A firm rents out bending, coil-feeding and pressing machines to workshops and building sites. The machines are loaded by hoist, knocked about, hosed down and stored for months without power. It needs an AC servo motor for new machines and as a spare for its fleet, about 5,000 a year. A machine must know its position when switched on again, and nobody will look after consumables to achieve that. Depot fitters do the repairs. This is a middle-priced product: dependable, but not a showpiece.

The motor bolts to existing machines and plugs into existing cables:

- 180 mm square flange, four M12 bolts on a 200 mm circle, pilot 114.3 h7 and 3 mm high
- shaft end 35 h6, reaching 65 mm ahead of the flange face with 60 mm usable, 10 × 8 mm key, M8 end thread
- four-pin power plug, shell 22; ten-pin feedback plug, shell 18

The maker is an established motor factory with winding, machining, press and assembly shops. It buys from foundries, moulders, extruders, forges, sheet-metal and rubber firms, and from electronics, magnet and bearing suppliers.

| Need | Target or limit |
|---|---|
| Output | 4.5 kW at 2,000 rpm; 21.5 N m continuous, 75 N m peak |
| Top speed | 3,500 rpm |
| Supply | 200 V three-phase amplifier; 24 A continuous, 83 A peak |
| Shaft load | 1,470 N radial, 37 mm ahead of the flange face; 490 N thrust either way |
| Bearing life at that load, 2,000 rpm | at least 10,000 h |
| Position | at least 100,000 steps a turn, 60,000 turns, kept without power |
| Surroundings | air to 40 °C, IP65, on a 470 × 470 × 20 mm aluminium plate |
| Length behind flange face | at most 240 mm |
| Height above shaft axis | at most 155 mm |
| Mass | at most 22 kg, liftable by hoist |
| Depot repair | position sensor, shaft seal and both connectors changed without opening the winding space |

## Design

**What the numbers ask**

At 2,000 rpm the shaft turns at 209 rad/s, and 21.5 N m × 209 gives the 4.5 kW. The peak is 3.5 times that torque, so the teeth have to carry more flux than in continuous running. The flange, shaft end and plugs are fixed. My freedom lies in the 240 mm behind the face.

The radial load acts 37 mm ahead of the face. With bearings centred 18 and 154 mm behind it, the front one carries 1,470 × 191 / 136 = 2,060 N and the rear one 590 N. The front bearing should therefore be the larger, and should also take the thrust.

**Torque inside 240 mm**

I choose a permanent-magnet motor with twelve teeth and eight poles, one coil round each tooth. The alternative is a distributed winding, whose coil ends cross one another. I would allow about 30 mm for these at each end. Single-tooth coils need 14.5 mm with their resin. The difference is 31 mm, which would turn my 216 mm motor into one of 247.

The stack is 80 mm long with a 97 mm bore. The rotor measures 95.8 mm over its band, so the running gap is 0.6 mm. Continuous torque asks for a shear of 21.5 / (2π × 0.048² × 0.08), about 19 kPa in the gap, which is moderate for magnets of this kind.

Each coil has 18 turns of 4.5 × 0.8 mm flat copper wound on edge. Four in series make 72 turns a phase. I estimate 1.0 N m per ampere, and 77 N m at 83 A as the teeth saturate. Resistance at 115 °C is 16.7 m × 0.0237 / 3.6 mm² = 0.110 ohm a phase, so 24 A costs 3 × 24² × 0.110 = 190 W.

Such a coil cannot pass through a 7 mm slot mouth. I split the stator instead: an inner star of teeth, joined at the bore by bridges 0.7 mm thick, takes the finished coils from outside and then slides into a yoke ring. Both are stamped from 0.5 mm electrical steel, 160 of each. The rotor core sees steady flux, so plain 1 mm DC01 will do.

Sixteen NdFeB magnets sit in two rows, staggered by 7.5 degrees to reduce cogging. At 3,500 rpm each 55 g magnet pulls outward with about 325 N. Eight of them put 325 × 8 / 2π = 410 N into the glass-fibre band round a row, or 27 MPa over 0.38 × 39.6 mm.

**Holding the stator and getting the heat out**

The frame is an aluminium extrusion, sawn, bored and drilled. A casting drawn from one end with 2 degrees of draft would grow by 5 mm a side over 146 mm. The notches beside the M12 bolts leave only 4 mm round an 18 mm head. An extrusion has no draft and needs only one die.

The frame is shrunk on at 150 °C with 0.25 mm of interference. Aluminium grows more than steel, and about 0.10 mm remains at 100 °C. That still gives some 3.2 MPa of grip: 3.2 × π × 162 × 80 × 0.1 × 0.081 m is about 1,000 N m of holding torque, against 75. The pin in the frame only sets the angle. Epoxy poured under vacuum fills the slots and ties down the coil ends.

**Shaft, bearings and seal**

The shaft is C45, turned and ground. Bending under the front bearing is 1,470 × 55 / (π × 40³ / 32) = 13 MPa. The key is loaded harder: 75 N m at 17.5 mm is 4.3 kN on 40 × 2.5 mm of flank, or 43 MPa.

The front bearing is 40 × 80 × 18 mm. Thrust plus the rear spring's 160 N makes 650 N in the worse direction. The equivalent load is then 0.56 × 2,060 + 1.9 × 650 = 2.4 kN. Against a catalogue rating of about 29 kN that gives some 1,800 million turns, or 15,000 h at 2,000 rpm.

A collar and a snap ring fix the shaft in this bearing, and a steel plate clamps the outer ring in the flange. The 30 × 62 × 16 mm rear bearing slides, because over 137 mm the frame outgrows the shaft by about 0.12 mm when hot. Both are types made for aluminium housings, so I need no steel liners.

The flange and rear bracket are gravity die-cast in A356, since both mix thick corners with thin webs. The seal runs on a 40 mm track, which needs induction hardening, at 7.3 m/s when the motor is at top speed. I expect the lip to be hotter than the housing, so it is FKM.

**Remembering turns without power**

A battery would keep a turn count, but it is just the consumable that the firm refuses. I gear three small magnets to the encoder's shaft instead. A 41-tooth pinion turns wheels of 43, 44 and 45 teeth, and their combined angles repeat only after 43 × 44 × 45 = 85,140 turns. Within a turn, a glass disc of 512 lines, each divided by 256, gives 131,072 steps.

I could put the disc straight on the motor's shaft. Over the 182 mm from front bearing to disc, however, heat would move it by about 0.16 mm, more than half of the 0.3 mm reading gap. The encoder therefore has its own bearings and an Oldham coupling. The coupling's lugs end 0.6 mm short of the opposite hub, so shaft thrust stays out of the encoder. Spring fingers in its slider take up the lash. The encoder also becomes a unit that a fitter can exchange.

I estimate 95 °C at the rear bracket on the given plate, and 105 °C at top speed. The gears and slider are therefore glass-filled plastics, and the chips are 125 °C grades.

**Wires, assembly and repair**

The coil tabs are soldered to a heavy-copper ring board, and three leads run from it through a silicone grommet to the power receptacle. The earth lead is screwed to the frame. Feedback leaves through a receptacle on the rear cover, away from the phase leads, and its harness has a service loop.

The power receptacle stands 16 mm higher than the eyebolt rings, so they do not shield it from knocks. A blow could break it and bare 200 V on a machine that is hosed down. I therefore put a guard of 4 mm steel sheet round its sides and back, held to the frame by four M6 screws and ending 7 mm above the receptacle. Each side gives way at about 38 × 4² / 4 × 200 MPa / 53 mm = 570 N. It can then bend 32 mm before it meets the plug's 40 mm nut, and the same gap leaves room for a hand. The front is open, but there the machine's mounting plate stands before it. The upper part of a mated plug still stands above the guard, which the 155 mm limit would let me raise by only 9 mm. A hard blow on the plug can therefore still break the receptacle, and that risk remains. Before release I must ask the firm for more height or for a hood on the machine; neither is agreed yet.

The order is: put the coils on the star, slide it into the warmed yoke, shrink on the frame and pour the resin. Then the board and the connector box are fitted, and the leads are soldered from the open rear end. The rotor, with the flange already on it, goes in between centres so that its magnets cannot pull it against the bore. The bracket, encoder and cover follow. Two guide pins take the encoder before its coupling meets.

For an encoder change the cover comes off and three screws release the unit. The poles' angle must be stored afresh afterwards. The bracket is 8.5 mm thick under those screws, so that their holes, nearly 7 mm deep, end blind. Through 6 mm they would open into the winding space. The oil seal comes out at the front.

**Check against the brief**

- Output and peak torque: to be tested. I estimate 24 N m at 24 A before drag, and 77 N m at 83 A, which is a thin margin. A field calculation with hot magnets must confirm it first; if it falls short, the stack must grow within the 24 mm and 2 kg that are left.
- 3,500 rpm: to be tested. The motor's own voltage there is 1.0 × 366 / 3 = 122 V a phase, 211 V between lines, so the amplifier must weaken the field above about 2,900 rpm. Whether the firm's amplifiers can is still to be asked.
- Supply: made for 200 V and these currents; the power contacts are rated for 46 A, so their supplier must say how long they bear 83 A, and their heating is to be tested.
- Shaft load and bearing life: met for fatigue, at 15,000 h. Grease life at this heat is to be worked out with the bearing supplier, and tested.
- Position: met, with 131,072 steps and 85,140 turns, kept without a battery.
- Air at 40 °C: to be tested. I expect the winding at about 115 °C at 2,000 rpm and 125 °C at 3,500. At top speed or on a smaller plate the bracket may reach 105 °C, which is hard on the gears and close to what nitrile seals bear. The O-rings there must change to FKM, and the gears' life at 105 °C must be worked out.
- IP65: to be tested, with plugs fitted. Every joint has an O-ring, gasket or lip seal.
- Length: met, 216 mm of 240. Height: met, 146 mm of 155, at the power receptacle's guard.
- Mass: met, about 20 kg of 22, with two M8 eyebolts for the hoist. From the model's volumes, stator steel is 5.5 kg, copper 1.6, rotor and shaft 5.7, frame and castings 4.9, and the rest 2.2.
- Flange and shaft end: met, with a 180 mm square, four 13.5 mm holes on 200 mm, a 114.28 × 3 mm pilot, and a 34.99 mm shaft end reaching 65 mm, 60 mm of it usable, with 10 × 8 mm key and M8 thread.
- Plugs: met for shells and pin counts. The firm has yet to give its cables' pin order and feedback signals, which the wiring and encoder board must match.
- Depot repair: met for seal, encoder and feedback connector; missed for the power connector. Its phase leads have no slack, so the encoder and rear bracket must come off, with the rotor held on centre, to unsolder them. I did this to keep loose phase leads out of the box, but the need stands: before release the phase leads must have slack in the box and a sealed way through the frame. I have still to work out how three more loops lie in the 14 mm between frame and solder cups, beside the earth lead's, and how the grommet closes round each lead. The model has neither yet.
- Cost: not costed. Whether it suits a middle-priced motor must be worked out from quotes for 5,000 a year.

design.py (build123d, millimetres) builds the pieces and their assembly, and ends with product, the parts list, where each made piece names the folder of its shop programs. Its other words: bodies: what moves as one, the first standing still; joins: how the copies of a body hold; joints: a tree, each at 0 in the pose drawn; couples: gears, screws, belts and cables; cables: drawn only; order: each copy with the way it comes from, and how far; show: about six seconds of the product at work; stands: false if it is held, hung or bolted down; mounted: what a wall, door or bench holds; in_place: wound, tied or threaded where it sits; yearly: how many are made in a year; spec: the ratings, loads, sizes and flows of such a product; drives: what moves each axis; tools: tool points with their payload. Part 1 of 3:

FILE: design.py
"""AC servo motor: 180 mm flange, 4.5 kW, 200 V, 12 coils and 8 poles, batteryless absolute encoder."""
from functools import cache
from math import acos, cos, degrees, pi, radians, sin, sqrt, tan

from build123d import *


# Pieces on the motor's axis have z along it, toward the rear, and y up; their angles are seen from the rear.
# A size named ..._AT is a distance behind the mounting face.

# ---- Shop allowances
STOCK, GRAVITY_STOCK = 0.5, 1  # machining stock on pressure and gravity die castings
DRAFT, GRAVITY_DRAFT, CORE_DRAFT = 1.5, 2, 3  # outside, and on cores
MOULD_DRAFT = 0.5  # plastics
CAST_R = 1.5  # inside corners of castings
LEAD_IN = 0.8  # chamfer on bores and spigots
SPIGOT_PLAY = 0.1  # H8/f7, off the spigot's diameter
PITCH = {2.5: 0.45, 3: 0.5, 4: 0.7, 6: 1, 8: 1.25}  # ISO metric coarse
TAP_DRILL = {2.5: 2.05, 3: 2.5, 4: 3.3, 6: 5, 8: 6.8}
CLEARANCE = {2.5: 2.7, 3: 3.4, 4: 4.5, 6: 6.6, 8: 9}

# ---- Front flange: 180 mm servo flange, pilot 114.3 h7, four M12 bolts on a 200 circle
FLANGE, FLANGE_T, FLANGE_CORNERS, FLANGE_BLEND = 180, 16, 233, 19
AXIS_HEIGHT = FLANGE / 2
PILOT_D, PILOT_H = 114.28, 3
BOLT_CIRCLE, BOLT_HOLE = 200, 13.5
JACK_CIRCLE, JACK_ANGLE = 214, 142
TIE_CIRCLE, TIE_ANGLE = 188, 32  # the screws that hold flange and bracket to the frame
TIE_BORE = 15
TIE_BORE_DEPTH = 9
RECESS_D, HUB_FACE_AT = 104, -2
POCKETS, POCKET_INNER_D, POCKET_DEPTH, POCKET_R, POCKET_DRAFT, FRONT_RIB = 6, 77, 6, 3, 8, 9
SEAL_D, SEAL_W, SEAL_AT, SEAL_MOUTH = 55, 7, -1, 2
SEAL_LIP_D = 47  # shoulder behind the seal
FLANGE_WEB, FLANGE_WEB_INNER = 5.5, 9  # rear faces of the web
HUB_WALL, SPIGOT_WALL, RIB = 5.5, 5, 4
SPIGOT_L = 6
CORD, GROOVE_W, GROOVE_DEPTH, GROOVE_FROM = 2, 2.65, 1.55, 1.3  # O-rings of the frame
DOWEL_D, DOWEL_L, DOWEL_OUT, DOWEL_ANGLE = 5, 14, 4, 58  # clocks flange and bracket

# ---- Bearings: bore, outside, width
# Both are the kinds sold for aluminium housings, whose seats grow 0.05 to 0.06 more than the rings at 100 C.
FRONT_BEARING, FRONT_BEARING_AT = (40, 80, 18), 9  # EC-6208 fixes the shaft; two polymer bands swell with the seat
REAR_BEARING, REAR_BEARING_AT = (30, 62, 16), 146  # AC-6206 floats; two O-rings centre it and stop it creeping
CREEP_CORD, CREEP_GROOVE_W, CREEP_GROOVE_DEPTH, CREEP_FROM = 1.5, 2, 1.2, 3  # in its outer ring
RING_LAND = 4.5  # how far a shoulder covers an outer ring
RETAINER_AT = FRONT_BEARING_AT + FRONT_BEARING[2]
RETAINER_T, RETAINER_D, RETAINER_CIRCLE, RETAINER_EAR = 2.5, 94, 106, 15
RETAINER_BOSS, RETAINER_NIP = 11, 0.2  # the hub stops short, so that the plate clamps even a ring 0.12 under size
RETAINER_TURN = 15  # its screws stand between the coils
HUB_END_AT = RETAINER_AT - RETAINER_NIP
SNAP_GROOVE_D, SNAP_GROOVE_W, SNAP_T, SNAP_W, SNAP_GAP = 38.5, 1.6, 1.5, 2.3, 3  # snap ring SW 40, before the inner ring
SNAP_GROOVE_AT = FRONT_BEARING_AT - (SNAP_T + SNAP_GROOVE_W) / 2
WAVE, WAVE_H, WAVE_PRELOAD = (61, 51, 0.6, 4), 2.5, 0.3  # outside, bore, strip, waves; 160 N at its fitted height

# ---- Frame
BODY, ARM, TUBE_D, ARM_R, NOTCH_R = 178, 115, 174, 3, 6
FRAME_AT, BRACKET_AT, BODY_END_AT = FLANGE_T, 162, 172
FRAME_L = BRACKET_AT - FRAME_AT
FRAME_BORE, FRAME_FRONT_BORE = 162, 158  # the step stops the stator
MOUTH_L, MOUTH_ANGLE = 1.5, 25  # lead-in for the O-rings
EYEBOLTS = [(46, 57, 39), (-46, 102, 127)]  # x, distance behind the face, turn of the ring
EYE_THREAD = 15
PLATE_W, PLATE_L, PLATE_T, PLATE_AT = 30, 18, 0.2, 72
OPENING_W, OPENING_L, OPENING_R, OPENING_AT = 34, 19, 6, 143.5  # way for the phase leads
GROMMET_WALL, GROMMET_GRIP, GROMMET_LAND = 1.2, 0.1, 1  # lines that opening
EARTH_X, EARTH_AT = -19, 127.5  # on the side of the earth pin
STATOR_PIN_D, STATOR_PIN_L, STATOR_PIN_IN, STATOR_PIN_AT = 4, 10, 1.5, 118  # clocks the stator

# ---- Stator
STACK_AT, STACK_L, LAM_T = 48, 80, 0.5
LAMS = round(STACK_L / LAM_T)
TEETH, FIRST_TOOTH = 12, 15
SHRINK = 0.25  # the frame goes on at 150 C; 0.10 of the grip is left at 100 C
STATOR_BORE, TOOTH_W, SHOE_U, YOKE_U, TOOTH_TIP_U = 97, 16, 51, 71.5, 73.5  # ..._U: along a tooth, from the axis
YOKE_BORE, BRIDGE, SLOT_MOUTH, TOOTH_PLAY, PIN_NOTCH, PUNCH_R = 145.6, 0.7, 7, 0.03, 1.7, 0.4
TURNS, WIRE_W, WIRE_T, WIRE_PITCH, COIL_R, COIL_LEAD = 18, 4.5, 0.8, 0.93, 11.35, 19.5  # flat wire on edge; the pitch holds its enamel
COIL_H = (TURNS - 0.5) * WIRE_PITCH + WIRE_T
BOBBIN_WALL, BOBBIN_FLANGE, BOBBIN_RIM = 0.8, 1, 13.6
BOBBIN_PLAY, BOBBIN_END_PLAY = 0.1, 0.35  # the stack's length scatters by one lamination
BOBBIN_H = YOKE_U - SHOE_U - 0.2
COIL_U = SHOE_U + BOBBIN_FLANGE
CAP_U = COIL_U + COIL_H
CAP_T, CAP_W = 1, 30  # the cap overhangs the copper
CAP_H = SHOE_U + BOBBIN_H - CAP_U  # its collar sleeves the bobbin's end: no way from copper to iron is under 2.5
CAP_WINDOW_R = TOOTH_W / 2 + BOBBIN_PLAY + BOBBIN_WALL + 0.05
SEPARATOR_T, SEPARATOR_FROM_U, SEPARATOR_TO_U, SEPARATOR_L = 1, COIL_U + 0.1, CAP_U - 0.1, STACK_L
POTTING_L, POTTING_MOUTH = 14.5, 99  # the mandrel steps down from this to the stator's bore, and draws out to the front
DAM_AT = STACK_AT + STACK_L + POTTING_L + 1  # the grommet shuts the frame's opening to above the resin's level
WIRING_AT, WIRING_T, WIRING_D, WIRING_BORE, TAB_PLAY = 143.5, 2, 156, 92, 0.15
PHASE_PADS, PHASE_HOLE = [(12, 60), (0, 60.5), (-12, 60)], 2.8  # U, V, W

# ---- Shaft and rotor: shaft end 35 h6 with a JIS B 1301 key and an M8 centre thread
SHAFT_D, SHAFT_END_AT, SHAFT_STEP_AT = 34.99, -65, -5
KEY_W, KEY_H, KEY_L, KEY_PROUD, KEY_AT = 10, 8, 50, 3, -37
KEYWAY_W = KEY_W - 0.03  # P9
CENTRE_GUARD_D, CENTRE_D = 17, 12.7
END_THREAD = 23
TRACK_D, K5 = 39.96, 0.01  # seal track; the bearing seats' excess
COLLAR_D, CORE_SEAT_D, CORE_SHRINK, REAR_SHOULDER_D = 49, 44, 0.04, 36
RING_T, RING_EDGE, RING_BORE = 5, 0.5, 43.96  # balance rings, still tight at 100 C
CORE_KEY_W, CORE_KEY_DEPTH = 8, 3
STUB_AT, STUB_D, STUB_FLAT = 163, 7.98, 3.3
REAR_CENTRE_D = 4  # 60 degree centre, for turning, grinding and guiding the rotor into the stator
POLES, STAGGER, ROTOR_LAM_T = 8, 7.5, 1
ROTOR_LAMS = round(STACK_L / ROTOR_LAM_T)
CORE_D, MAGNET_T, MAGNET_EDGE, MAGNET_ARC, BAND_T = 82, 6.5, 4, 42.6, 0.4
MAGNET_L, GLUE_GAP = 39.6, 0.05  # two rows leave 0.8 between the rings, for the scatter of stack and magnets
LOCATOR_W, LOCATOR_H = 1.5, 1  # ribs between the magnets
ROTOR_D = CORE_D + 2 * MAGNET_T

# ---- Rear bracket and encoder cover
BRACKET_T, BRACKET_WEB = BODY_END_AT - BRACKET_AT, 4.5
REAR_TIE_BORE, REAR_TIE_DEPTH = 11, 6
PLATFORM_D, PLATFORM_END_AT, ENCODER_AT, PLATFORM_T, COUPLING_ROOM_D = 96, 182, 180, 8.5, 60  # the encoder's screw holes end blind in it
GUIDE_D, GUIDE_L, GUIDE_DEEP, GUIDE_HOLE = 3, 10, 4, 3.3  # two pins take the encoder before its coupling meets
GUIDE_SEAT_D = GUIDE_D - 0.02  # their seats stay tight when hot
GUIDE_CIRCLE, GUIDE_ANGLES = 81, (0, 195)  # uneven, so that it goes on one way only
COVER_CORD, COVER_GROOVE_W, COVER_GROOVE_DEPTH, COVER_GROOVE_FROM = 1.5, 2, 1.15, 4
COVER_END_AT, COVER_D, COVER_WALL, COVER_R = 216, 103, 3.5, 5
COVER_CIRCLE, COVER_EAR, COVER_EAR_T, COVER_BOSS, COVER_BOSS_L = 116, 13, 6, 10, 14
SIGNAL_AT, PAD_Y, PAD_W, SIGNAL_HOLE = 195, 53.5, 36.5, 26

# ---- Connector box and receptacles: flange, hole pitch, barrel, rear body
BOX_AT, BOX_BASE, BOX_BASE_T, BOX_EAR_T, BOX_EAR_D, BOX_SCREWS = 130, 62, 3.5, 4.5, 9.5, 52.5
BOX_FOOT, BOX_TOP, BOX_H, BOX_R, BOX_SCALLOP = 56, 46.5, 26, 2.5, 8.6
BOX_WALL, BOX_CORNER, BOX_BOSS, BOX_BOSS_L, POWER_HOLE = 3, 9, 7, 12, 32.5
GUARD_W, GUARD_L, GUARD_H, GUARD_T, GUARD_R, GUARD_BACK_AT = 112, 48, 57, 4, 4, 166  # shields the power receptacle
GUARD_LIFT, GUARD_CORNER, GUARD_FOOT_FROM = 12, 10, 32  # its back and corners start above the feet's bends
GUARD_SCREW_X, GUARD_SCREWS_AT = 39, (125, 149)
POWER = (41.3, 31.75, 34.9, 31.75)  # MIL-C-5015 shell 22, 1 3/8-18 UNEF
SIGNAL = (34.9, 27, 28.6, 25.4)  # MIL-C-5015 shell 18, 1 1/8-18 UNEF
SHELL_T, BARREL_L, UNEF_PITCH = 3, 19, 25.4 / 18
SHELL_REAR, CUP_L, CUP_SWELL, SLEEVE_T = 8, 5, 1.6, 0.5  # a solder cup is so much wider than its pin
POWER_PIN_D, POWER_PINS = 3.6, [(5.8, -5.8), (5.8, 5.8), (-5.8, 5.8), (-5.8, -5.8)]  # insert 22-22: A to D, clockwise from the key
SIGNAL_PIN_D = 1.6
SIGNAL_PINS = [(5 * (k - (count - 1) / 2), y) for y, count in ((-5, 3), (0, 4), (5, 3)) for k in range(count)]
GASKET_T, GASKET_GAP = 1, 0.85  # free and squeezed
BOX_Y = BODY / 2 + GASKET_GAP
POWER_Y = BOX_Y + BOX_H + GASKET_GAP
SIGNAL_Y = PAD_Y + GASKET_GAP

# ---- Oldham coupling
HUB_D, HUB_L, HUB_BORE, HUB_LEAD_IN = 16, 6.7, 8, 0.5
LUG_W, LUG_H, LUG_LEAD_IN = 3, 3, 0.8  # the lugs end short of the other hub, so that no thrust reaches the encoder
SLIDER_D, SLIDER_T, SLIDER_GAP, SLIDER_CORE_D, SLIDER_CORE_CIRCLE = 30, 3, 3.6, 4.5, 21
SLOT_FROM, SLOT_TO, SLOT_R = 3.3, 12.5, 0.45  # the lugs slide 0.4 each way
FINGER_T, FINGER_FROM, FINGER_ROOM, PAD_L, PAD_H = 1, 4.5, 1, 2, 0.45  # a spring finger in each slot
FINGER_GRIP = 0.15  # 4.5 N on each lug: no lash up to 50 mN m, where the encoder takes 25 at most
SET_SCREW_L = 4
CROSSED = 90  # the encoder's hub stands across the motor's
SLIDER_AT = STUB_AT + HUB_L
PINION_AT = SLIDER_AT + SLIDER_GAP + HUB_L

# ---- Encoder
BASE_D, BASE_FLANGE_T, BASE_CIRCLE, SKIRT_BORE, BASE_WALL = 88, 3, 82, 69, 2.5
DECK_AT, BOSS_END_AT, MAIN_BOSS_D, SPINDLE_BOSS_D = 185, 195, 21, 11
POST_D, POST_CIRCLE, POST_ANGLE = 6, 56, 30
PEG_D, PEG_L, PEG_DEEP, PEG_HOLE, PEG_ANGLES = 2, 6, 4, 2.1, (120, 305)  # dowels put the board's receiver over the track
MAIN_BEARING, MAIN_RIM = (8, 16, 5), (18, 1.1)  # F688ZZ and its flange
MAIN_WAVE, MAIN_WAVE_PRELOAD = (10.4, 8.2, 0.15, 3), 0.25  # preloads that pair with 10 N
SPINDLE_BEARING, SPINDLE_RIM = (3, 7, 3), (8.1, 0.8)  # F683ZZ and its flange
MODULE, PINION_TEETH, GEAR_W, BACKLASH, WHEEL_ROOM = 0.5, 41, 3, 0.18, 1
WHEEL_TEETH, WHEEL_ANGLES = (43, 44, 45), (0, 90, 180)  # their angles repeat after 85,140 turns
CLIP_D, CLIP_T, CLIP_MOUTH, CLIP_GROOVE_D, CLIP_GROOVE_W, CLIP_LAND = 6, 0.6, 1.94, 2.3, 0.65, 1.3  # DIN 6799
MAIN_SEAT_D, SPINDLE_SEAT_D, PEG_SEAT_D = MAIN_BEARING[1] + 0.02, SPINDLE_BEARING[1] + 0.02, PEG_D + 0.02  # for retaining compound
SPINDLE_FLAT, SPINDLE_HEAD, SPINDLE_COLLAR = 1.2, 8, 4
GEAR_PLAY = 0.04  # on the D bores, for epoxy: glass-filled hubs stretch too little for a press fit
WHEEL_BOSS, WHEEL_FLOAT = 4.2, 0.2  # the boss stays inside the bearing's shield
SENSE_AT, SENSE_D, SENSE_T = 200.5, 6, 2.5  # two-pole magnets
BOARD_AT, BOARD_D, BOARD_T, BOARD_BORE = 203, 66, 1.6, 6
# Parallel light throws the disc's 512 lines, 0.17 apart, on the reticle with 0.03 of blur; the receiver divides each by 256.
RECEIVER_W, RECEIVER_H, RETICLE_W, RETICLE_T, READ_GAP = 4, 0.9, 3.6, 0.5, 0.3
DISC_D, DISC_BORE, DISC_T, DISC_SEAT_D, DISC_SEAT_T = 33, 10, 1, 17, 2
RETICLE_AT = BOARD_AT - RECEIVER_H - RETICLE_T
DISC_AT = RETICLE_AT - READ_GAP - DISC_T
DRIVER_SLOT_W, DRIVER_SLOT_DEPTH = 1.6, 1.2  # a driver holds and clocks the encoder's shaft through the board
MAIN_HEAD_AT = DISC_AT + DISC_T + DRIVER_SLOT_DEPTH
LAMP_Y, LAMP_PITCH, LAMP_PADS_Y = -14, 2.54, -20.5
LAMP_D, LAMP_CAN_H, LAMP_H, LAMP_RIM, LAMP_LEGS = 4.7, 4.8, 6.3, (5.4, 0.5), 4  # TO-46 can with a collimating lens
LAMP_HOLE = LAMP_D + 2 * GLUE_GAP
BUSH_Y, BUSH_D, BUSH_BORE, BUSH_RIM, BUSH_L = -20, 5.5, 3.6, 6.8, 3.5  # guards the lamp's wires
HEADER, PLUG = (8.25, 4.05, 4.25), (6.25, 5.7, 2.6)  # JST GH, 4 ways
HEADER_Y, PLUG_DEPTH, PLUG_PITCH, PLUG_GRIP = 14, 3, 1.25, 0.04

# ---- Wires
LEAD_D, LEAD_R, SIGNAL_WIRE_D, LAMP_WIRE_D = 3.1, 9.5, 1, 0.8
SIGNAL_LOOP_R, SIGNAL_LIFT = 22, 3.5  # the service loop


# ---------------------------------------------------------------- sketches and patterns
def polar(radius, angle):
    return radius * cos(radians(angle)), radius * sin(radians(angle))


def circle_of(diameter, count, first):
    return [polar(diameter / 2, first + 360 * k / count) for k in range(count)]


def square_of(pitch):
    return [(x * pitch / 2, y * pitch / 2) for x, y in ((1, 1), (-1, 1), (-1, -1), (1, -1))]


def slope(length, angle):
    return length * tan(radians(angle))


def half_section(points):
    """The section of a round piece: (radius, z) or (radius, z, fillet) at each corner."""
    with BuildSketch(Plane.XZ) as section:
        with BuildLine():
            Polyline(*[p[:2] for p in points], close=True)
        make_face()
        for p in points:
            if len(p) > 2:
                fillet(section.vertices().sort_by_distance((p[0], p[1], 0))[0], p[2])
    return section.sketch


def facing_front(z):
    return Plane((0, 0, z), x_dir=(1, 0, 0), z_dir=(0, 0, -1))


def on_top(x, y, z):
    """A plane that looks up from a piece on the motor's axis."""
    return Plane((x, y, z), x_dir=(-1, 0, 0), z_dir=(0, 1, 0))


def tap_depths(size, engaged):
    """Depth of the thread and of its core hole, for a screw that enters so far."""
    thread = round(engaged + 1.6 * PITCH[size], 1)
    return thread, round(thread + 1.7 * PITCH[size], 1)


def tapped(size, engaged):
    """A blind tapped hole below each current location."""
    thread, core = tap_depths(size, engaged)
    for diameter, depth in ((size, thread), (TAP_DRILL[size], core)):
        Cylinder(diameter / 2, depth, align=(Align.CENTER, Align.CENTER, Align.MAX), mode=Mode.SUBTRACT)


def sunk(diameter, depth):
    Cylinder(diameter / 2, depth, align=(Align.CENTER, Align.CENTER, Align.MAX), mode=Mode.SUBTRACT)


BOLTS = circle_of(BOLT_CIRCLE, 4, 45)
JACKS = circle_of(JACK_CIRCLE, 2, JACK_ANGLE)
TIES = circle_of(TIE_CIRCLE, 4, TIE_ANGLE)
DOWEL = polar(TIE_CIRCLE / 2, DOWEL_ANGLE)
RETAINER_SCREWS = circle_of(RETAINER_CIRCLE, 4, 45 + RETAINER_TURN)
COVER_SCREWS = circle_of(COVER_CIRCLE, 4, 45)
BASE_SCREWS = circle_of(BASE_CIRCLE, 3, POST_ANGLE)
GUIDES = [polar(GUIDE_CIRCLE / 2, angle) for angle in GUIDE_ANGLES]
POSTS = circle_of(POST_CIRCLE, 3, POST_ANGLE)
PEGS = [polar(POST_CIRCLE / 2, angle) for angle in PEG_ANGLES]
SPINDLES = [polar(MODULE * (PINION_TEETH + teeth) / 2, angle) for teeth, angle in zip(WHEEL_TEETH, WHEEL_ANGLES)]
WHEEL_TURNS = [angle + 180 + (180 + angle * PINION_TEETH) / teeth for teeth, angle in zip(WHEEL_TEETH, WHEEL_ANGLES)]  # into mesh
TOOTH_ANGLES = [FIRST_TOOTH + 360 * k / TEETH for k in range(TEETH)]

# Screws: thread, length, and how far each enters its tapped hole
FRONT_TIE = (8, 25, 25 - FLANGE_T + TIE_BORE_DEPTH)
REAR_TIE = (6, 25, 25 - BRACKET_T + REAR_TIE_DEPTH)
RETAINER_SCREW = (4, 16, 16 - RETAINER_T - RETAINER_NIP)
REAR_TIE_RELIEF, RETAINER_RELIEF = 8, 5.5  # their threads begin so deep, and two diameters of screw stretch and keep the preload
COVER_SCREW = (4, 12, 12 - COVER_EAR_T)
BOX_WASHER, SHELL_WASHER = (8, 4.3, 0.5), (6, 3.2, 0.4)  # DIN 6798 A: outside, bore, thickness
BOX_SCREW = (4, 12, 12 - BOX_WASHER[2] - BOX_EAR_T - GASKET_GAP)
POWER_SCREW = (3, 10, 10 - SHELL_WASHER[2] - SHELL_T - GASKET_GAP)
SHELL_SCREW = (3, 8, 8 - SHELL_T - GASKET_GAP)
LUG_T, LUG_BARREL_Y, LUG_L, EARTH_WASHER = 0.8, 2.6, 12, (9, 4.3, 0.5)
EARTH_SCREW = (4, 6, 6 - LUG_T - EARTH_WASHER[2])
GUARD_SCREW = (6, 12, 12 - GUARD_T)
BASE_SCREW = (3, 8, 8 - BASE_FLANGE_T)
BOARD_SCREW = (2.5, 6, 6 - BOARD_T)
DOWEL_DEEP, DOWEL_SHALLOW = DOWEL_L - DOWEL_OUT, DOWEL_OUT + 1


def flange_outline():
    with BuildSketch() as outline:
        Rectangle(FLANGE, FLANGE)
        Circle(FLANGE_CORNERS / 2, mode=Mode.INTERSECT)
        fillet(outline.vertices(), FLANGE_BLEND)
    return outline.sketch


def body_outline():
    """Four flat arms on a tube: the notches between them clear the mounting bolts."""
    with BuildSketch() as outline:
        Rectangle(BODY, ARM)
        Rectangle(ARM, BODY)
        Circle(TUBE_D / 2)
        fillet(outline.vertices().group_by(SortBy.DISTANCE)[0], NOTCH_R)
        fillet(outline.vertices().group_by(SortBy.DISTANCE)[-1], ARM_R)
    return outline.sketch


# ---------------------------------------------------------------- front flange
FRONT_SPIGOT_R = (FRAME_FRONT_BORE - SPIGOT_PLAY) / 2
FRONT_GROOVE_AT = FLANGE_T + GROOVE_FROM
# Turned contours, as (radius, z), in the order in which they are cut
FLANGE_FACE = [(RECESS_D / 2 - 1, -PILOT_H), (PILOT_D / 2 - 0.5, -PILOT_H), (PILOT_D / 2, 0.5 - PILOT_H), (PILOT_D / 2, 0),
               (FLANGE_CORNERS / 2 - 1.5, 0), (FLANGE_CORNERS / 2 + 1, 2.5)]
FLANGE_SEAL_BORE = [(SEAL_D / 2 + SEAL_MOUTH + 0.5, HUB_FACE_AT - 0.25), (SEAL_D / 2, HUB_FACE_AT + SEAL_MOUTH / 2),
                    (SEAL_D / 2, SEAL_AT + SEAL_W), (SEAL_LIP_D / 2 - 2, SEAL_AT + SEAL_W)]
FLANGE_SPIGOT = [(FRONT_SPIGOT_R - SPIGOT_WALL - 1, FLANGE_T + SPIGOT_L), (FRONT_SPIGOT_R - LEAD_IN, FLANGE_T + SPIGOT_L),
                 (FRONT_SPIGOT_R, FLANGE_T + SPIGOT_L - LEAD_IN), (FRONT_SPIGOT_R, FLANGE_T), (FLANGE_CORNERS / 2 + 1, FLANGE_T)]
FLANGE_SEAT = [(RETAINER_CIRCLE / 2 + RETAINER_BOSS, HUB_END_AT), (FRONT_BEARING[1] / 2 + LEAD_IN, HUB_END_AT),
               (FRONT_BEARING[1] / 2, HUB_END_AT - LEAD_IN), (FRONT_BEARING[1] / 2, FRONT_BEARING_AT),
               (FRONT_BEARING[1] / 2 - RING_LAND - 1, FRONT_BEARING_AT)]


@cache
def flange_casting():
    hub_top, spigot_top, back = HUB_END_AT + GRAVITY_STOCK, FLANGE_T + SPIGOT_L + GRAVITY_STOCK, FLANGE_T + GRAVITY_STOCK
    seat_r, hub_r = FRONT_BEARING[1] / 2 - GRAVITY_STOCK, FRONT_BEARING[1] / 2 + HUB_WALL
    room_r, seal_r, land_r = FRONT_SPIGOT_R - SPIGOT_WALL, SEAL_D / 2 - GRAVITY_STOCK, FRONT_BEARING[1] / 2 - RING_LAND
    relief = FRONT_BEARING_AT - 1  # clears the inner ring and the bearing's seal
    lip = SEAL_AT + SEAL_W - GRAVITY_STOCK
    with BuildPart() as pocket:
        with BuildSketch(Plane.XY.offset(HUB_FACE_AT)) as sector:
            Circle(RECESS_D / 2 - 0.3)
            Circle(POCKET_INNER_D / 2, mode=Mode.SUBTRACT)
            with PolarLocations(RECESS_D / 4, POCKETS, 90):
                Rectangle(RECESS_D / 2 + 2, FRONT_RIB, mode=Mode.SUBTRACT)
            fillet(sector.vertices(), POCKET_R)
        extrude(amount=POCKET_DEPTH, taper=POCKET_DRAFT)
        fillet(pocket.edges().group_by(Axis.Z)[-1], CAST_R)
    with BuildPart() as casting:
        extrude(Plane.XY.offset(-GRAVITY_STOCK) * flange_outline(), amount=FLANGE_T + 2 * GRAVITY_STOCK, taper=GRAVITY_DRAFT)
        with Locations((0, 0, back)):
            sunk(2 * FRONT_SPIGOT_R - 2, back + GRAVITY_STOCK)
        revolve(half_section([
            (SEAL_LIP_D / 2, relief), (SEAL_LIP_D / 2 + 0.2, lip), (seal_r - 0.4, lip, 1), (seal_r, HUB_FACE_AT),
            (RECESS_D / 2 - 0.1, HUB_FACE_AT), (RECESS_D / 2, -PILOT_H - GRAVITY_STOCK), (PILOT_D / 2 + GRAVITY_STOCK, -PILOT_H - GRAVITY_STOCK),
            (PILOT_D / 2 + GRAVITY_STOCK + 0.2, -GRAVITY_STOCK, 1), (FRONT_SPIGOT_R + 3, -GRAVITY_STOCK), (FRONT_SPIGOT_R + 3, back),
            (FRONT_SPIGOT_R + GRAVITY_STOCK + 0.3, back, 1), (FRONT_SPIGOT_R + GRAVITY_STOCK, spigot_top), (room_r, spigot_top),
            (room_r - slope(spigot_top - FLANGE_WEB, CORE_DRAFT), FLANGE_WEB, 2), (PILOT_D / 2 + 1, FLANGE_WEB, 2),
            (RECESS_D / 2 + 1, FLANGE_WEB_INNER, 2), (hub_r + slope(hub_top - FLANGE_WEB_INNER, CORE_DRAFT), FLANGE_WEB_INNER, 2),
            (hub_r, hub_top), (seat_r + 0.2, hub_top), (seat_r - 0.6, FRONT_BEARING_AT + GRAVITY_STOCK, 1),
            (land_r + 0.4, FRONT_BEARING_AT + GRAVITY_STOCK), (land_r - 0.6, relief)]), Axis.Z)
        # Ribs and the retainer's bosses
        with BuildSketch(Plane.XY.offset(FLANGE_WEB - 1)):
            with PolarLocations((hub_r + room_r) / 2, 4):
                Rectangle(room_r - hub_r + 4, RIB + 1)
        extrude(amount=FLANGE_T - FLANGE_WEB - 1, taper=CORE_DRAFT)
        fillet(casting.edges(Select.NEW), CAST_R)
        with BuildSketch(Plane.XY.offset(FLANGE_WEB - 1)):
            with PolarLocations(RETAINER_CIRCLE / 2 - 2.5, 4, 45 + RETAINER_TURN):
                RectangleRounded(RETAINER_BOSS + 7, RETAINER_BOSS + 1, RETAINER_BOSS / 2 - 1)
        extrude(amount=hub_top - FLANGE_WEB + 1, taper=GRAVITY_DRAFT)
        add(pocket.part, mode=Mode.SUBTRACT)
        # Cored leads for the mounting holes and the counterbores
        with BuildSketch(Plane.XY.offset(-GRAVITY_STOCK)):
            with Locations(*BOLTS):
                Circle(BOLT_HOLE / 2 - 0.6)
        extrude(amount=back + GRAVITY_STOCK, taper=GRAVITY_DRAFT, mode=Mode.SUBTRACT)
        with BuildSketch(Plane.XY.offset(-GRAVITY_STOCK)):
            with Locations(*TIES):
                Circle(TIE_BORE / 2 - 0.6)
        extrude(amount=TIE_BORE_DEPTH, taper=CORE_DRAFT, mode=Mode.SUBTRACT)
        fillet(casting.edges(Select.LAST).group_by(Axis.Z)[-1], CAST_R)
    return casting.part


def make_front_flange():
    with BuildPart() as flange:
        add(flange_casting())
        front, rear = -PILOT_H - 2, RETAINER_AT + 2
        for contour, side in ((FLANGE_FACE, front), (FLANGE_SEAL_BORE, front), (FLANGE_SPIGOT, rear), (FLANGE_SEAT, rear)):
            revolve(half_section([*contour, (contour[-1][0], side), (contour[0][0], side)]), Axis.Z, mode=Mode.SUBTRACT)
        with BuildSketch(Plane.XY.offset(FRONT_GROOVE_AT)):  # O-ring groove
            Circle(FRONT_SPIGOT_R + 1)
            Circle(FRAME_FRONT_BORE / 2 - GROOVE_DEPTH, mode=Mode.SUBTRACT)
        extrude(amount=GROOVE_W, mode=Mode.SUBTRACT)
        with Locations(*[Pos(x, y) * Rot(180, 0, 0) for x, y in BOLTS]):
            sunk(BOLT_HOLE, FLANGE_T)
        with Locations(*[Pos(x, y) * Rot(180, 0, 0) for x, y in JACKS]):
            sunk(8, FLANGE_T)
        with Locations(*[Pos(x, y) * Rot(180, 0, 0) for x, y in TIES]):
            sunk(TIE_BORE, TIE_BORE_DEPTH)
            sunk(CLEARANCE[8], FLANGE_T)
        with Locations(*[(x, y, HUB_END_AT) for x, y in RETAINER_SCREWS]):
            tapped(RETAINER_SCREW[0], RETAINER_SCREW[2])
            sunk(CLEARANCE[4], RETAINER_RELIEF)
        with Locations((*DOWEL, FLANGE_T)):
            sunk(DOWEL_D + 0.1, DOWEL_SHALLOW)
    return flange.part


# ---------------------------------------------------------------- frame
MOUTH = slope(MOUTH_L, MOUTH_ANGLE)
FRAME_REAR_MOUTH = [(FRAME_BORE / 2 + MOUTH, FRAME_L), (FRAME_BORE / 2, FRAME_L - MOUTH_L)]
FRAME_STEP = [(FRAME_BORE / 2, STACK_AT - FRAME_AT), (FRAME_FRONT_BORE / 2, STACK_AT - FRAME_AT)]
FRAME_FRONT_MOUTH = [(FRAME_FRONT_BORE / 2, MOUTH_L), (FRAME_FRONT_BORE / 2 + MOUTH, 0)]
BOX_HOLES = [(x, BOX_AT + z) for x, z in square_of(BOX_SCREWS)]
GUARD_HOLES = [(x, distance) for x in (-GUARD_SCREW_X, GUARD_SCREW_X) for distance in GUARD_SCREWS_AT]


def make_frame():
    with BuildPart() as frame:
        extrude(body_outline(), amount=FRAME_L)
        revolve(half_section([(0, FRAME_L), *FRAME_REAR_MOUTH, *FRAME_STEP, *FRAME_FRONT_MOUTH, (0, 0)]), Axis.Z, mode=Mode.SUBTRACT)
        with Locations(*[Pos(x, y) * Rot(180, 0, 0) for x, y in TIES]):
            tapped(FRONT_TIE[0], FRONT_TIE[2])
        with Locations(*[(x, y, FRAME_L) for x, y in TIES]):
            tapped(REAR_TIE[0], REAR_TIE[2])
            sunk(CLEARANCE[6], REAR_TIE_RELIEF)
        with Locations(Pos(*DOWEL) * Rot(180, 0, 0), Pos(*DOWEL, FRAME_L)):
            sunk(DOWEL_D, DOWEL_DEEP)
            sunk(DOWEL_D - 0.2, DOWEL_DEEP + 1)
        with Locations(*[on_top(x, BODY / 2, at - FRAME_AT) for x, at, _ in EYEBOLTS]):
            tapped(8, EYE_THREAD)
        with Locations(*[on_top(x, BODY / 2, at - FRAME_AT) for x, at in BOX_HOLES]):
            tapped(BOX_SCREW[0], BOX_SCREW[2])
        with Locations(*[on_top(x, BODY / 2, distance - FRAME_AT) for x, distance in GUARD_HOLES]):
            tapped(GUARD_SCREW[0], GUARD_SCREW[2])
        with Locations(on_top(EARTH_X, BODY / 2, EARTH_AT - FRAME_AT)):
            tapped(EARTH_SCREW[0], EARTH_SCREW[2])
        with Locations(on_top(0, BODY / 2, STATOR_PIN_AT - FRAME_AT)):
            sunk(STATOR_PIN_D, STATOR_PIN_L)
        with BuildSketch(on_top(0, BODY / 2, OPENING_AT - FRAME_AT)):
            RectangleRounded(OPENING_W, OPENING_L, OPENING_R)
        extrude(amount=-(BODY - FRAME_BORE), mode=Mode.SUBTRACT)
    return frame.part


# ---------------------------------------------------------------- rear bracket; z = 0 on the frame's end
REAR_SPIGOT_R = (FRAME_BORE - SPIGOT_PLAY) / 2
PLATFORM_R = (PLATFORM_D - SPIGOT_PLAY) / 2
REAR_HUB_Z, WAVE_SEAT_Z = REAR_BEARING_AT - 1 - BRACKET_AT, REAR_BEARING_AT + REAR_BEARING[2] + WAVE_H - BRACKET_AT
ENCODER_Z, PLATFORM_Z = ENCODER_AT - BRACKET_AT, PLATFORM_END_AT - BRACKET_AT
REAR_SEAT_R = REAR_BEARING[1] / 2 + 0.01  # H7: the outer ring slides
BRACKET_SPIGOT = [(REAR_SPIGOT_R - SPIGOT_WALL - 1, -SPIGOT_L), (REAR_SPIGOT_R - LEAD_IN, -SPIGOT_L),
                  (REAR_SPIGOT_R, LEAD_IN - SPIGOT_L), (REAR_SPIGOT_R, 0), (BODY * 0.6, 0)]
BRACKET_SEAT = [(REAR_SEAT_R + HUB_WALL + 2, REAR_HUB_Z), (REAR_SEAT_R + LEAD_IN, REAR_HUB_Z), (REAR_SEAT_R, REAR_HUB_Z + LEAD_IN),
                (REAR_SEAT_R, WAVE_SEAT_Z), (REAR_SEAT_R - RING_LAND - 1, WAVE_SEAT_Z)]
BRACKET_PLATFORM = [(BASE_D / 2 - 2, PLATFORM_Z), (PLATFORM_R - LEAD_IN, PLATFORM_Z), (PLATFORM_R, PLATFORM_Z - LEAD_IN),
                    (PLATFORM_R, BRACKET_T), (BODY * 0.6, BRACKET_T)]
BRACKET_PILOT = [(BASE_D / 2 + 0.5, PLATFORM_Z), (BASE_D / 2, PLATFORM_Z - 0.5), (BASE_D / 2, ENCODER_Z), (SKIRT_BORE / 2, ENCODER_Z),
                 (SKIRT_BORE / 2, ENCODER_Z - WHEEL_ROOM), (COUPLING_ROOM_D / 2 - 2, ENCODER_Z - WHEEL_ROOM)]


@cache
def bracket_casting():
    back, web, hub_end = BRACKET_T + GRAVITY_STOCK, BRACKET_T - BRACKET_WEB, REAR_HUB_Z - GRAVITY_STOCK
    room_r, hub_r, land_r = REAR_SPIGOT_R - SPIGOT_WALL, REAR_SEAT_R + HUB_WALL - 1, REAR_SEAT_R - RING_LAND
    under, land = ENCODER_Z - PLATFORM_T, WAVE_SEAT_Z + BRACKET_WEB - 1
    with BuildPart() as casting:
        extrude(Plane.XY.offset(-GRAVITY_STOCK) * body_outline(), amount=BRACKET_T + 2 * GRAVITY_STOCK, taper=GRAVITY_DRAFT)
        with Locations((0, 0, back)):
            sunk(2 * REAR_SPIGOT_R - 2, back + GRAVITY_STOCK)
        revolve(half_section([
            (land_r, WAVE_SEAT_Z - GRAVITY_STOCK), (REAR_SEAT_R - GRAVITY_STOCK - 0.5, WAVE_SEAT_Z - GRAVITY_STOCK, 0.8),
            (REAR_SEAT_R - GRAVITY_STOCK + 0.2, hub_end), (hub_r, hub_end),
            (hub_r + slope(under - hub_end, 2), under, CAST_R), (BASE_D / 2, under, CAST_R),
            (BASE_D / 2 + 0.5, web, CAST_R), (room_r - slope(web + SPIGOT_L, CORE_DRAFT), web, 2), (room_r, -SPIGOT_L - GRAVITY_STOCK),
            (REAR_SPIGOT_R + GRAVITY_STOCK, -SPIGOT_L - GRAVITY_STOCK), (REAR_SPIGOT_R + GRAVITY_STOCK + 0.3, -GRAVITY_STOCK, 1),
            (REAR_SPIGOT_R + 3, -GRAVITY_STOCK), (REAR_SPIGOT_R + 3, back),
            (PLATFORM_R + GRAVITY_STOCK + 0.4, back, 1), (PLATFORM_R + GRAVITY_STOCK, PLATFORM_Z + GRAVITY_STOCK),
            (BASE_D / 2 - GRAVITY_STOCK, PLATFORM_Z + GRAVITY_STOCK), (BASE_D / 2 - GRAVITY_STOCK - 0.3, ENCODER_Z + GRAVITY_STOCK, 0.8),
            (COUPLING_ROOM_D / 2 + 1, ENCODER_Z + GRAVITY_STOCK), (COUPLING_ROOM_D / 2 + 0.3, land, CAST_R), (land_r + 0.4, land)]), Axis.Z)
        # Ribs, and bosses for the cover's screws
        with BuildSketch(facing_front(under + 1)):
            with PolarLocations((hub_r + room_r) / 2, 4, 45):
                Rectangle(room_r - hub_r + 3, RIB + 1.5)
        extrude(amount=under + 1 + SPIGOT_L / 2, taper=GRAVITY_DRAFT)
        with BuildSketch(facing_front(web + 1)):
            with Locations(*COVER_SCREWS):
                Circle(COVER_BOSS / 2 + 0.5)
        extrude(amount=COVER_BOSS_L - BRACKET_WEB + 1, taper=CORE_DRAFT)
    return casting.part


def make_rear_bracket():
    with BuildPart() as bracket:
        add(bracket_casting())
        front, rear = REAR_HUB_Z - 2, PLATFORM_Z + 2
        for contour, side in ((BRACKET_SPIGOT, front), (BRACKET_SEAT, front), (BRACKET_PLATFORM, rear), (BRACKET_PILOT, rear)):
            revolve(half_section([*contour, (contour[-1][0], side), (contour[0][0], side)]), Axis.Z, mode=Mode.SUBTRACT)
        for z, width, bore, depth in ((-GROOVE_FROM - GROOVE_W, GROOVE_W, FRAME_BORE, GROOVE_DEPTH),
                                      (BRACKET_T + COVER_GROOVE_FROM, COVER_GROOVE_W, PLATFORM_D, COVER_GROOVE_DEPTH)):
            with BuildSketch(Plane.XY.offset(z)):  # O-ring groove
                Circle(bore / 2 + 1)
                Circle(bore / 2 - depth, mode=Mode.SUBTRACT)
            extrude(amount=width, mode=Mode.SUBTRACT)
        with Locations(*[(x, y, BRACKET_T) for x, y in TIES]):
            sunk(REAR_TIE_BORE, REAR_TIE_DEPTH)
            sunk(CLEARANCE[6], BRACKET_T)
        with Locations(Pos(*DOWEL) * Rot(180, 0, 0)):
            sunk(DOWEL_D + 0.1, DOWEL_SHALLOW)
        with Locations(*[(x, y, BRACKET_T) for x, y in COVER_SCREWS]):
            tapped(COVER_SCREW[0], COVER_SCREW[2])
        with Locations(*[(x, y, ENCODER_Z) for x, y in BASE_SCREWS]):
            tapped(BASE_SCREW[0], BASE_SCREW[2])
        with Locations(*[(x, y, ENCODER_Z) for x, y in GUIDES]):
            sunk(GUIDE_SEAT_D, GUIDE_DEEP)
            sunk(GUIDE_D - 0.2, GUIDE_DEEP + 0.5)
    return bracket.part


# ---------------------------------------------------------------- encoder cover; z = 0 on the bracket
COVER_L, SIGNAL_Z = COVER_END_AT - BODY_END_AT, SIGNAL_AT - BODY_END_AT
COVER_SEAT_L = PLATFORM_END_AT - BODY_END_AT + 1
COVER_MOUTH = [(COVER_CIRCLE / 2 + COVER_EAR / 2 + 2, 0), (PLATFORM_D / 2 + MOUTH, 0), (PLATFORM_D / 2, MOUTH_L),
               (PLATFORM_D / 2, COVER_SEAT_L), (PLATFORM_D / 2 - 2, COVER_SEAT_L + 2)]


@cache
def cover_casting():
    inside_r, tall = PLATFORM_D / 2 - STOCK, COVER_L + STOCK
    with BuildPart() as casting:
        with BuildSketch(Plane.XY.offset(-STOCK)) as outline:
            Circle(COVER_D / 2)
            with Locations((0, (PAD_Y + STOCK + slope(tall, DRAFT)) / 2)):
                Rectangle(PAD_W + 2 * slope(tall, DRAFT), PAD_Y + STOCK + slope(tall, DRAFT))
            fillet(outline.vertices().group_by(Axis.Y)[-1], 2.5)
            fillet(outline.vertices().filter_by(lambda v: abs(v.X) > PAD_W / 2 and abs(Vector(v).length - COVER_D / 2) < 0.01), 2)
        extrude(amount=tall, taper=DRAFT)
        fillet(casting.edges().group_by(Axis.Z)[-1], 1)
        with BuildSketch(Plane.XY.offset(-STOCK)):
            with PolarLocations(COVER_CIRCLE / 2 - COVER_EAR / 2, 4, 45):
                SlotCenterToCenter(COVER_EAR, COVER_EAR)
        extrude(amount=COVER_EAR_T + STOCK, taper=CORE_DRAFT)
        fillet(casting.edges(Select.NEW).filter_by_position(Axis.Z, COVER_EAR_T - 0.1, COVER_EAR_T + 0.1), 0.8)
        revolve(half_section([(0, -STOCK), (inside_r, -STOCK), (inside_r - slope(tall - COVER_WALL, DRAFT), COVER_L - COVER_WALL, COVER_R / 2),
                              (0, COVER_L - COVER_WALL)]), Axis.Z, mode=Mode.SUBTRACT)
    return casting.part


def make_encoder_cover():
    with BuildPart() as cover:
        add(cover_casting())
        revolve(half_section([*COVER_MOUTH, (COVER_MOUTH[-1][0], -2), (COVER_MOUTH[0][0], -2)]), Axis.Z, mode=Mode.SUBTRACT)
        with BuildSketch(on_top(0, PAD_Y, COVER_L / 2)):
            Rectangle(PAD_W + 10, COVER_L + 10)
        extrude(amount=5, mode=Mode.SUBTRACT)
        with Locations(on_top(0, PAD_Y, SIGNAL_Z)):
            sunk(SIGNAL_HOLE, PAD_Y / 4)
            with Locations(*square_of(SIGNAL[1])):
                tapped(SHELL_SCREW[0], SHELL_SCREW[2])
        with Locations(*[(x, y, COVER_EAR_T) for x, y in COVER_SCREWS]):
            sunk(CLEARANCE[4], COVER_EAR_T)
    return cover.part


# ---------------------------------------------------------------- connector box; z up from its foot
BOX_TAPER = degrees(acos(BOX_H / sqrt(BOX_H ** 2 + ((BOX_FOOT - BOX_TOP) / 2) ** 2)))


def box_foot():
    with BuildSketch() as foot:
        RectangleRounded(BOX_BASE, BOX_BASE, BOX_EAR_D / 2)
    return foot.sketch


def box_room():
    with BuildSketch() as room:
        Rectangle(BOX_FOOT - 2 * BOX_WALL, BOX_FOOT - 2 * BOX_WALL)
        chamfer(room.vertices(), BOX_CORNER)
        fillet(room.vertices(), 3)
    return room.sketch


def box_hollow():
    with BuildPart() as room:
        with BuildSketch():
            add(box_room())
        with BuildSketch(Plane.XY.offset(BOX_H - BOX_WALL)) as top:
            width = BOX_FOOT - 2 * BOX_WALL - 2 * slope(BOX_H - BOX_WALL, BOX_TAPER)
            Rectangle(width, width)
            chamfer(top.vertices(), BOX_CORNER - 4)
            fillet(top.vertices(), 3)
        loft(ruled=True)
        fillet(room.edges().group_by(Axis.Z)[-1], CAST_R)
        with BuildSketch(facing_front(BOX_H)):
            with PolarLocations(POWER[1] / sqrt(2) + BOX_BOSS / 2, 4, 45):
                SlotCenterToCenter(BOX_BOSS, BOX_BOSS + 1)
        extrude(amount=BOX_BOSS_L, taper=CORE_DRAFT, mode=Mode.SUBTRACT)
    return room.part


@cache
def box_casting():
    with BuildPart() as casting:
        with BuildSketch():
            Rectangle(BOX_FOOT, BOX_FOOT)
        extrude(amount=BOX_H, taper=BOX_TAPER)
        fillet(casting.edges().filter_by_position(Axis.Z, 1, BOX_H - 1), BOX_R)
        fillet(casting.edges().group_by(Axis.Z)[-1], 1)
        with BuildSketch(facing_front(BOX_H)):  # scallops for the screw heads
            with Locations(*square_of(BOX_SCREWS)):
                Circle(BOX_SCALLOP / 2 + slope(BOX_H - BOX_EAR_T, DRAFT))
        extrude(amount=BOX_H - BOX_EAR_T, taper=DRAFT, mode=Mode.SUBTRACT)
        extrude(box_foot(), amount=BOX_BASE_T, taper=CORE_DRAFT)
        fillet(casting.edges(Select.NEW).filter_by_position(Axis.Z, BOX_BASE_T - 0.1, BOX_BASE_T + 0.1), 0.8)
        with BuildSketch(Plane.XY.offset(1)):
            with Locations(*square_of(BOX_SCREWS)):
                Circle(BOX_EAR_D / 2 - 0.2)
        extrude(amount=BOX_EAR_T - 1, taper=CORE_DRAFT)
        add(box_hollow(), mode=Mode.SUBTRACT)
        with BuildSketch(facing_front(BOX_H)):
            Circle(POWER_HOLE / 2 + slope(BOX_WALL, 6))
        extrude(amount=BOX_WALL + 0.5, taper=6, mode=Mode.SUBTRACT)
    return casting.part


def make_connector_box():
    with BuildPart() as box:
        add(box_casting())
        with Locations(*[(x, y, BOX_EAR_T) for x, y in square_of(BOX_SCREWS)]):
            sunk(CLEARANCE[4], BOX_EAR_T)
        with Locations(*[(x, y, BOX_H) for x, y in square_of(POWER[1])]):
            tapped(POWER_SCREW[0], POWER_SCREW[2])
    return box.part


def make_box_gasket():
    with BuildPart() as gasket:
        with BuildSketch():
            add(box_foot())
            add(box_room(), mode=Mode.SUBTRACT)
            with Locations(*square_of(BOX_SCREWS)):
                Circle(CLEARANCE[4] / 2, mode=Mode.SUBTRACT)
        extrude(amount=GASKET_T)
    return gasket.part


def shell_gasket(shell):
    flange, pitch, _, rear = shell
    with BuildPart() as gasket:
        with BuildSketch():
            RectangleRounded(flange + 0.6, flange + 0.6, (flange + 0.6 - pitch) / 2)
            Circle(rear / 2 + 0.25, mode=Mode.SUBTRACT)
            with Locations(*square_of(pitch)):
                Circle(CLEARANCE[3] / 2, mode=Mode.SUBTRACT)
        extrude(amount=GASKET_T)
    return gasket.part


def make_power_gasket():
    return shell_gasket(POWER)


def make_signal_gasket():
    return shell_gasket(SIGNAL)


def opening(grow):
    with BuildSketch() as outline:
        RectangleRounded(OPENING_W + 2 * grow, OPENING_L + 2 * grow, OPENING_R + grow)
    return outline.sketch


def grommet_way():
    """The leads' way through the grommet: it slants forward, over the dam."""
    dam, land = DAM_AT - OPENING_AT, (FRAME_BORE - BODY) / 2 + GROMMET_LAND
    with BuildPart() as way_out:
        with BuildSketch(Plane.YZ):
            Polygon((dam, -OPENING_L), (OPENING_L, -OPENING_L), (OPENING_L, GROMMET_WALL), (dam + land - GROMMET_WALL, GROMMET_WALL), (dam, land), align=None)
        extrude(amount=OPENING_W, both=True)
        extrude(opening(-GROMMET_WALL), amount=OPENING_L, both=True, mode=Mode.INTERSECT)
    return way_out.part


def make_lead_grommet():
    """Guards the phase leads from the frame's edges, and dams the resin; z up from the frame's top, y to the rear"""
    with BuildPart() as grommet:
        extrude(opening(GROMMET_WALL), amount=GROMMET_WALL)
        extrude(opening(GROMMET_GRIP), amount=BODY - FRAME_BORE, dir=(0, 0, -1))
        with Locations((0, 0, -BODY / 2)):
            Cylinder(FRAME_BORE / 2, 2 * OPENING_L, rotation=(90, 0, 0), mode=Mode.SUBTRACT)
        add(grommet_way(), mode=Mode.SUBTRACT)
    return grommet.part


def guard_bend(depth):
    """Draws the guard's sheet across a pair of bends: closed at y = 0, open at y = depth."""
    with Locations((0, depth)):
        RectangleRounded(GUARD_W, 2 * depth, GUARD_R + GUARD_T)
        RectangleRounded(GUARD_W - 2 * GUARD_T, 2 * (depth - GUARD_T), GUARD_R, mode=Mode.SUBTRACT)
        Rectangle(2 * GUARD_W, 2 * depth, align=(Align.CENTER, Align.MIN), mode=Mode.SUBTRACT)


def make_power_guard():
    """Bent from one sheet, open to the front; z up from the frame's top, y forward from the guard's back"""
    with BuildPart() as guard:
        with BuildSketch(Plane.XY.offset(GUARD_LIFT)):
            guard_bend(GUARD_L)
        extrude(amount=GUARD_H - GUARD_LIFT)
        fillet(guard.edges().filter_by(Axis.X).group_by(Axis.Y)[-1].group_by(Axis.Z)[-1], 6)
        with BuildSketch(Plane.XZ.offset(-GUARD_CORNER)):
            guard_bend(GUARD_LIFT)
            Rectangle(2 * GUARD_FOOT_FROM, 3 * GUARD_T, mode=Mode.SUBTRACT)
        extrude(amount=GUARD_CORNER - GUARD_L)
        with Locations(*[(x, GUARD_BACK_AT - distance, GUARD_T) for x, distance in GUARD_HOLES]):
            sunk(CLEARANCE[6], GUARD_T)
    return guard.part


def make_nameplate():
    with BuildPart() as plate:
        with BuildSketch():
            RectangleRounded(PLATE_W, PLATE_L, 1)
        extrude(amount=PLATE_T)
    return plate.part

# ---------------------------------------------------------------- stator
def make_star_lamination():
    """Twelve teeth whose shoes hang together by thin bridges, so that wound bobbins go on from outside."""
    with BuildPart() as lamination:
        with BuildSketch() as star:
            RegularPolygon(SHOE_U, TEETH, major_radius=False, rotation=FIRST_TOOTH + 180 / TEETH)
            with PolarLocations(TOOTH_TIP_U / 2, TEETH, FIRST_TOOTH):
                RectangleRounded(TOOTH_TIP_U, TOOTH_W, PUNCH_R + 0.1)
            with PolarLocations(STATOR_BORE / 2 + BRIDGE + SLOT_MOUTH, TEETH, FIRST_TOOTH + 180 / TEETH):
                SlotOverall(2 * SLOT_MOUTH, SLOT_MOUTH, mode=Mode.SUBTRACT)
            Circle(STATOR_BORE / 2, mode=Mode.SUBTRACT)
        extrude(amount=LAM_T)
    return lamination.part


def make_yoke_lamination():
    with BuildSketch() as window:  # a flat behind each bobbin, and a socket for each tooth
        RegularPolygon(YOKE_U, TEETH, major_radius=False, rotation=FIRST_TOOTH + 180 / TEETH)
        Circle(YOKE_BORE / 2, mode=Mode.INTERSECT)
        with PolarLocations(TOOTH_TIP_U / 2, TEETH, FIRST_TOOTH):
            RectangleRounded(TOOTH_TIP_U + 2 * TOOTH_PLAY, TOOTH_W + 2 * TOOTH_PLAY, PUNCH_R)
    with BuildPart() as lamination:
        with BuildSketch():
            Circle((FRAME_BORE + SHRINK) / 2)
            with Locations((0, FRAME_BORE / 2)):
                RectangleRounded(STATOR_PIN_D + 0.2, 2 * PIN_NOTCH, PUNCH_R, mode=Mode.SUBTRACT)
            add(window.sketch, mode=Mode.SUBTRACT)
        extrude(amount=LAM_T)
    return lamination.part


def make_bobbin():
    """z runs out along the tooth, y along the stack."""
    grow = slope(BOBBIN_H, MOULD_DRAFT)
    inner = TOOTH_W / 2 + BOBBIN_PLAY + grow
    with BuildPart() as bobbin:
        with BuildSketch():
            SlotCenterToCenter(STACK_L, 2 * BOBBIN_RIM, rotation=90)
        extrude(amount=BOBBIN_FLANGE)
        with BuildSketch():
            SlotCenterToCenter(STACK_L, 2 * (inner + BOBBIN_WALL), rotation=90)
        extrude(amount=BOBBIN_H, taper=MOULD_DRAFT)
        with BuildSketch():
            SlotCenterToCenter(STACK_L, 2 * inner, rotation=90)
            Rectangle(2 * inner + 2, STACK_L + 2 * (BOBBIN_END_PLAY + grow + BOBBIN_WALL), mode=Mode.SUBTRACT)
            Rectangle(2 * inner, STACK_L + 2 * (BOBBIN_END_PLAY + grow))
        extrude(amount=BOBBIN_H, taper=MOULD_DRAFT, mode=Mode.SUBTRACT)
    return bobbin.part


def cap_blank():
    with BuildPart() as blank:
        with BuildSketch():
            SlotOverall(STACK_L + 2 * BOBBIN_RIM, CAP_W, rotation=90)
        extrude(amount=CAP_T)
        with BuildSketch():
            SlotCenterToCenter(STACK_L, 2 * (CAP_WINDOW_R + BOBBIN_WALL), rotation=90)
        extrude(amount=CAP_H)
    return blank.part


def make_bobbin_cap():
    """The bobbin's outer flange; z = 0 on the coil's top turn."""
    with BuildPart() as cap:
        add(cap_blank())
        with BuildSketch():
            SlotCenterToCenter(STACK_L, 2 * CAP_WINDOW_R, rotation=90)
        extrude(amount=CAP_H, mode=Mode.SUBTRACT)
    return cap.part


def make_coil():
    """Flat wire wound on edge: each half turn climbs half a pitch. Both ends run out to the rear as solder tabs."""
    path = Pos(0, -STACK_L / 2, WIRE_T / 2) * Rot(0, 0, 180) * Edge.make_helix(WIRE_PITCH, WIRE_PITCH / 2, COIL_R)
    with BuildPart() as bend:
        with BuildSketch(Plane.XZ.offset(STACK_L / 2)):
            with Locations((-COIL_R, WIRE_T / 2)):
                Rectangle(WIRE_W, WIRE_T)
        sweep(path=path, is_frenet=True)
    halves = [Pos(0, 0, k * WIRE_PITCH / 2) * Rot(0, 0, 180 * k) for k in range(2 * TURNS)]
    with BuildPart() as coil:
        with Locations(*[place * Pos(-COIL_R, 0, WIRE_T / 2) for place in halves]):
            Box(WIRE_W, STACK_L, WIRE_T)
        with Locations(*[(x, (STACK_L + COIL_LEAD) / 2, z) for x, z in COIL_TABS]):
            Box(WIRE_W, COIL_LEAD, WIRE_T)
        with Locations(*halves[:-1]):
            add(bend.part)
    return coil.part


COIL_TABS = [(-COIL_R, WIRE_T / 2), (COIL_R, COIL_H - WIRE_T / 2)]  # start and finish, across and along the tooth


def on_tooth(angle, u, middle=STACK_AT + STACK_L / 2):
    """A plane on a tooth, in the middle of the stack: z out along the tooth, y to the rear."""
    return Plane((*polar(u, angle), middle), x_dir=(*polar(1, angle + 90), 0), z_dir=(*polar(1, angle), 0))


def separator_section():
    """A vee that lies on the sides of two neighbouring coils; x runs out along the middle of the slot."""
    side, half = COIL_R + WIRE_W / 2, 180 / TEETH
    apex_u = (side + SEPARATOR_T) / tan(radians(half))
    flank = [(SEPARATOR_FROM_U, side), (SEPARATOR_TO_U, side), (SEPARATOR_TO_U, side + SEPARATOR_T), (apex_u, side + SEPARATOR_T)]
    lower = [Vector(u, v).rotate(Axis.Z, -half) for u, v in flank]
    return [(p.X, p.Y) for p in lower] + [(p.X, -p.Y) for p in lower[-2::-1]]


def make_phase_separator():
    with BuildPart() as separator:
        with BuildSketch():
            Polygon(*separator_section(), align=None)
        extrude(amount=SEPARATOR_L, dir=(0, 0, 1))
    return separator.part


def potting(diameter, bore, way):
    """Resin round the coils' ends, on the stack's front (way = -1) or rear (way = 1) face."""
    with BuildPart() as resin:
        with BuildSketch():
            Circle(diameter / 2)
            Circle(bore / 2, mode=Mode.SUBTRACT)
        extrude(amount=way * POTTING_L)
        for angle in TOOTH_ANGLES:
            with BuildSketch(on_tooth(angle, SHOE_U, -way * STACK_L / 2)):
                SlotCenterToCenter(STACK_L, 2 * BOBBIN_RIM, rotation=90)
            extrude(amount=CAP_U - SHOE_U, mode=Mode.SUBTRACT)
        with Locations(*[on_tooth(angle, CAP_U, -way * STACK_L / 2) for angle in TOOTH_ANGLES]):
            add(cap_blank(), mode=Mode.SUBTRACT)
        if way > 0:
            with BuildSketch():
                with Locations(*TAB_PLACES):
                    Rectangle(WIRE_T, WIRE_W)
            extrude(amount=POTTING_L, mode=Mode.SUBTRACT)
    return resin.part


def make_front_potting():
    return potting(FRAME_FRONT_BORE, POTTING_MOUTH, -1)


def make_rear_potting():
    return potting(FRAME_BORE, STATOR_BORE, 1)


TAB_PLACES = [Rot(0, 0, angle) * Pos(COIL_U + z, x) for angle in TOOTH_ANGLES for x, z in COIL_TABS]
TAB_SLOT = (WIRE_T + 2 * TAB_PLAY, WIRE_W + WIRE_T + TAB_PLAY)


def make_wiring_board():
    with BuildPart() as board:
        with BuildSketch():
            Circle(WIRING_D / 2)
            Circle(WIRING_BORE / 2, mode=Mode.SUBTRACT)
            with Locations(*TAB_PLACES):
                SlotOverall(TAB_SLOT[1], TAB_SLOT[0], rotation=90, mode=Mode.SUBTRACT)
            with Locations(*PHASE_PADS):
                Circle(PHASE_HOLE / 2, mode=Mode.SUBTRACT)
        extrude(amount=WIRING_T)
    return board.part


# ---------------------------------------------------------------- shaft and rotor; the shaft's z = 0 lies in the mounting face
CORE_FROM, CORE_TO = STACK_AT - RING_T, STACK_AT + STACK_L + RING_T + 1
CORE_SEAT_R = (CORE_SEAT_D + CORE_SHRINK) / 2
FRONT_SEAT_R, REAR_SHAFT_R = (FRONT_BEARING[0] + K5) / 2, (REAR_BEARING[0] + K5) / 2
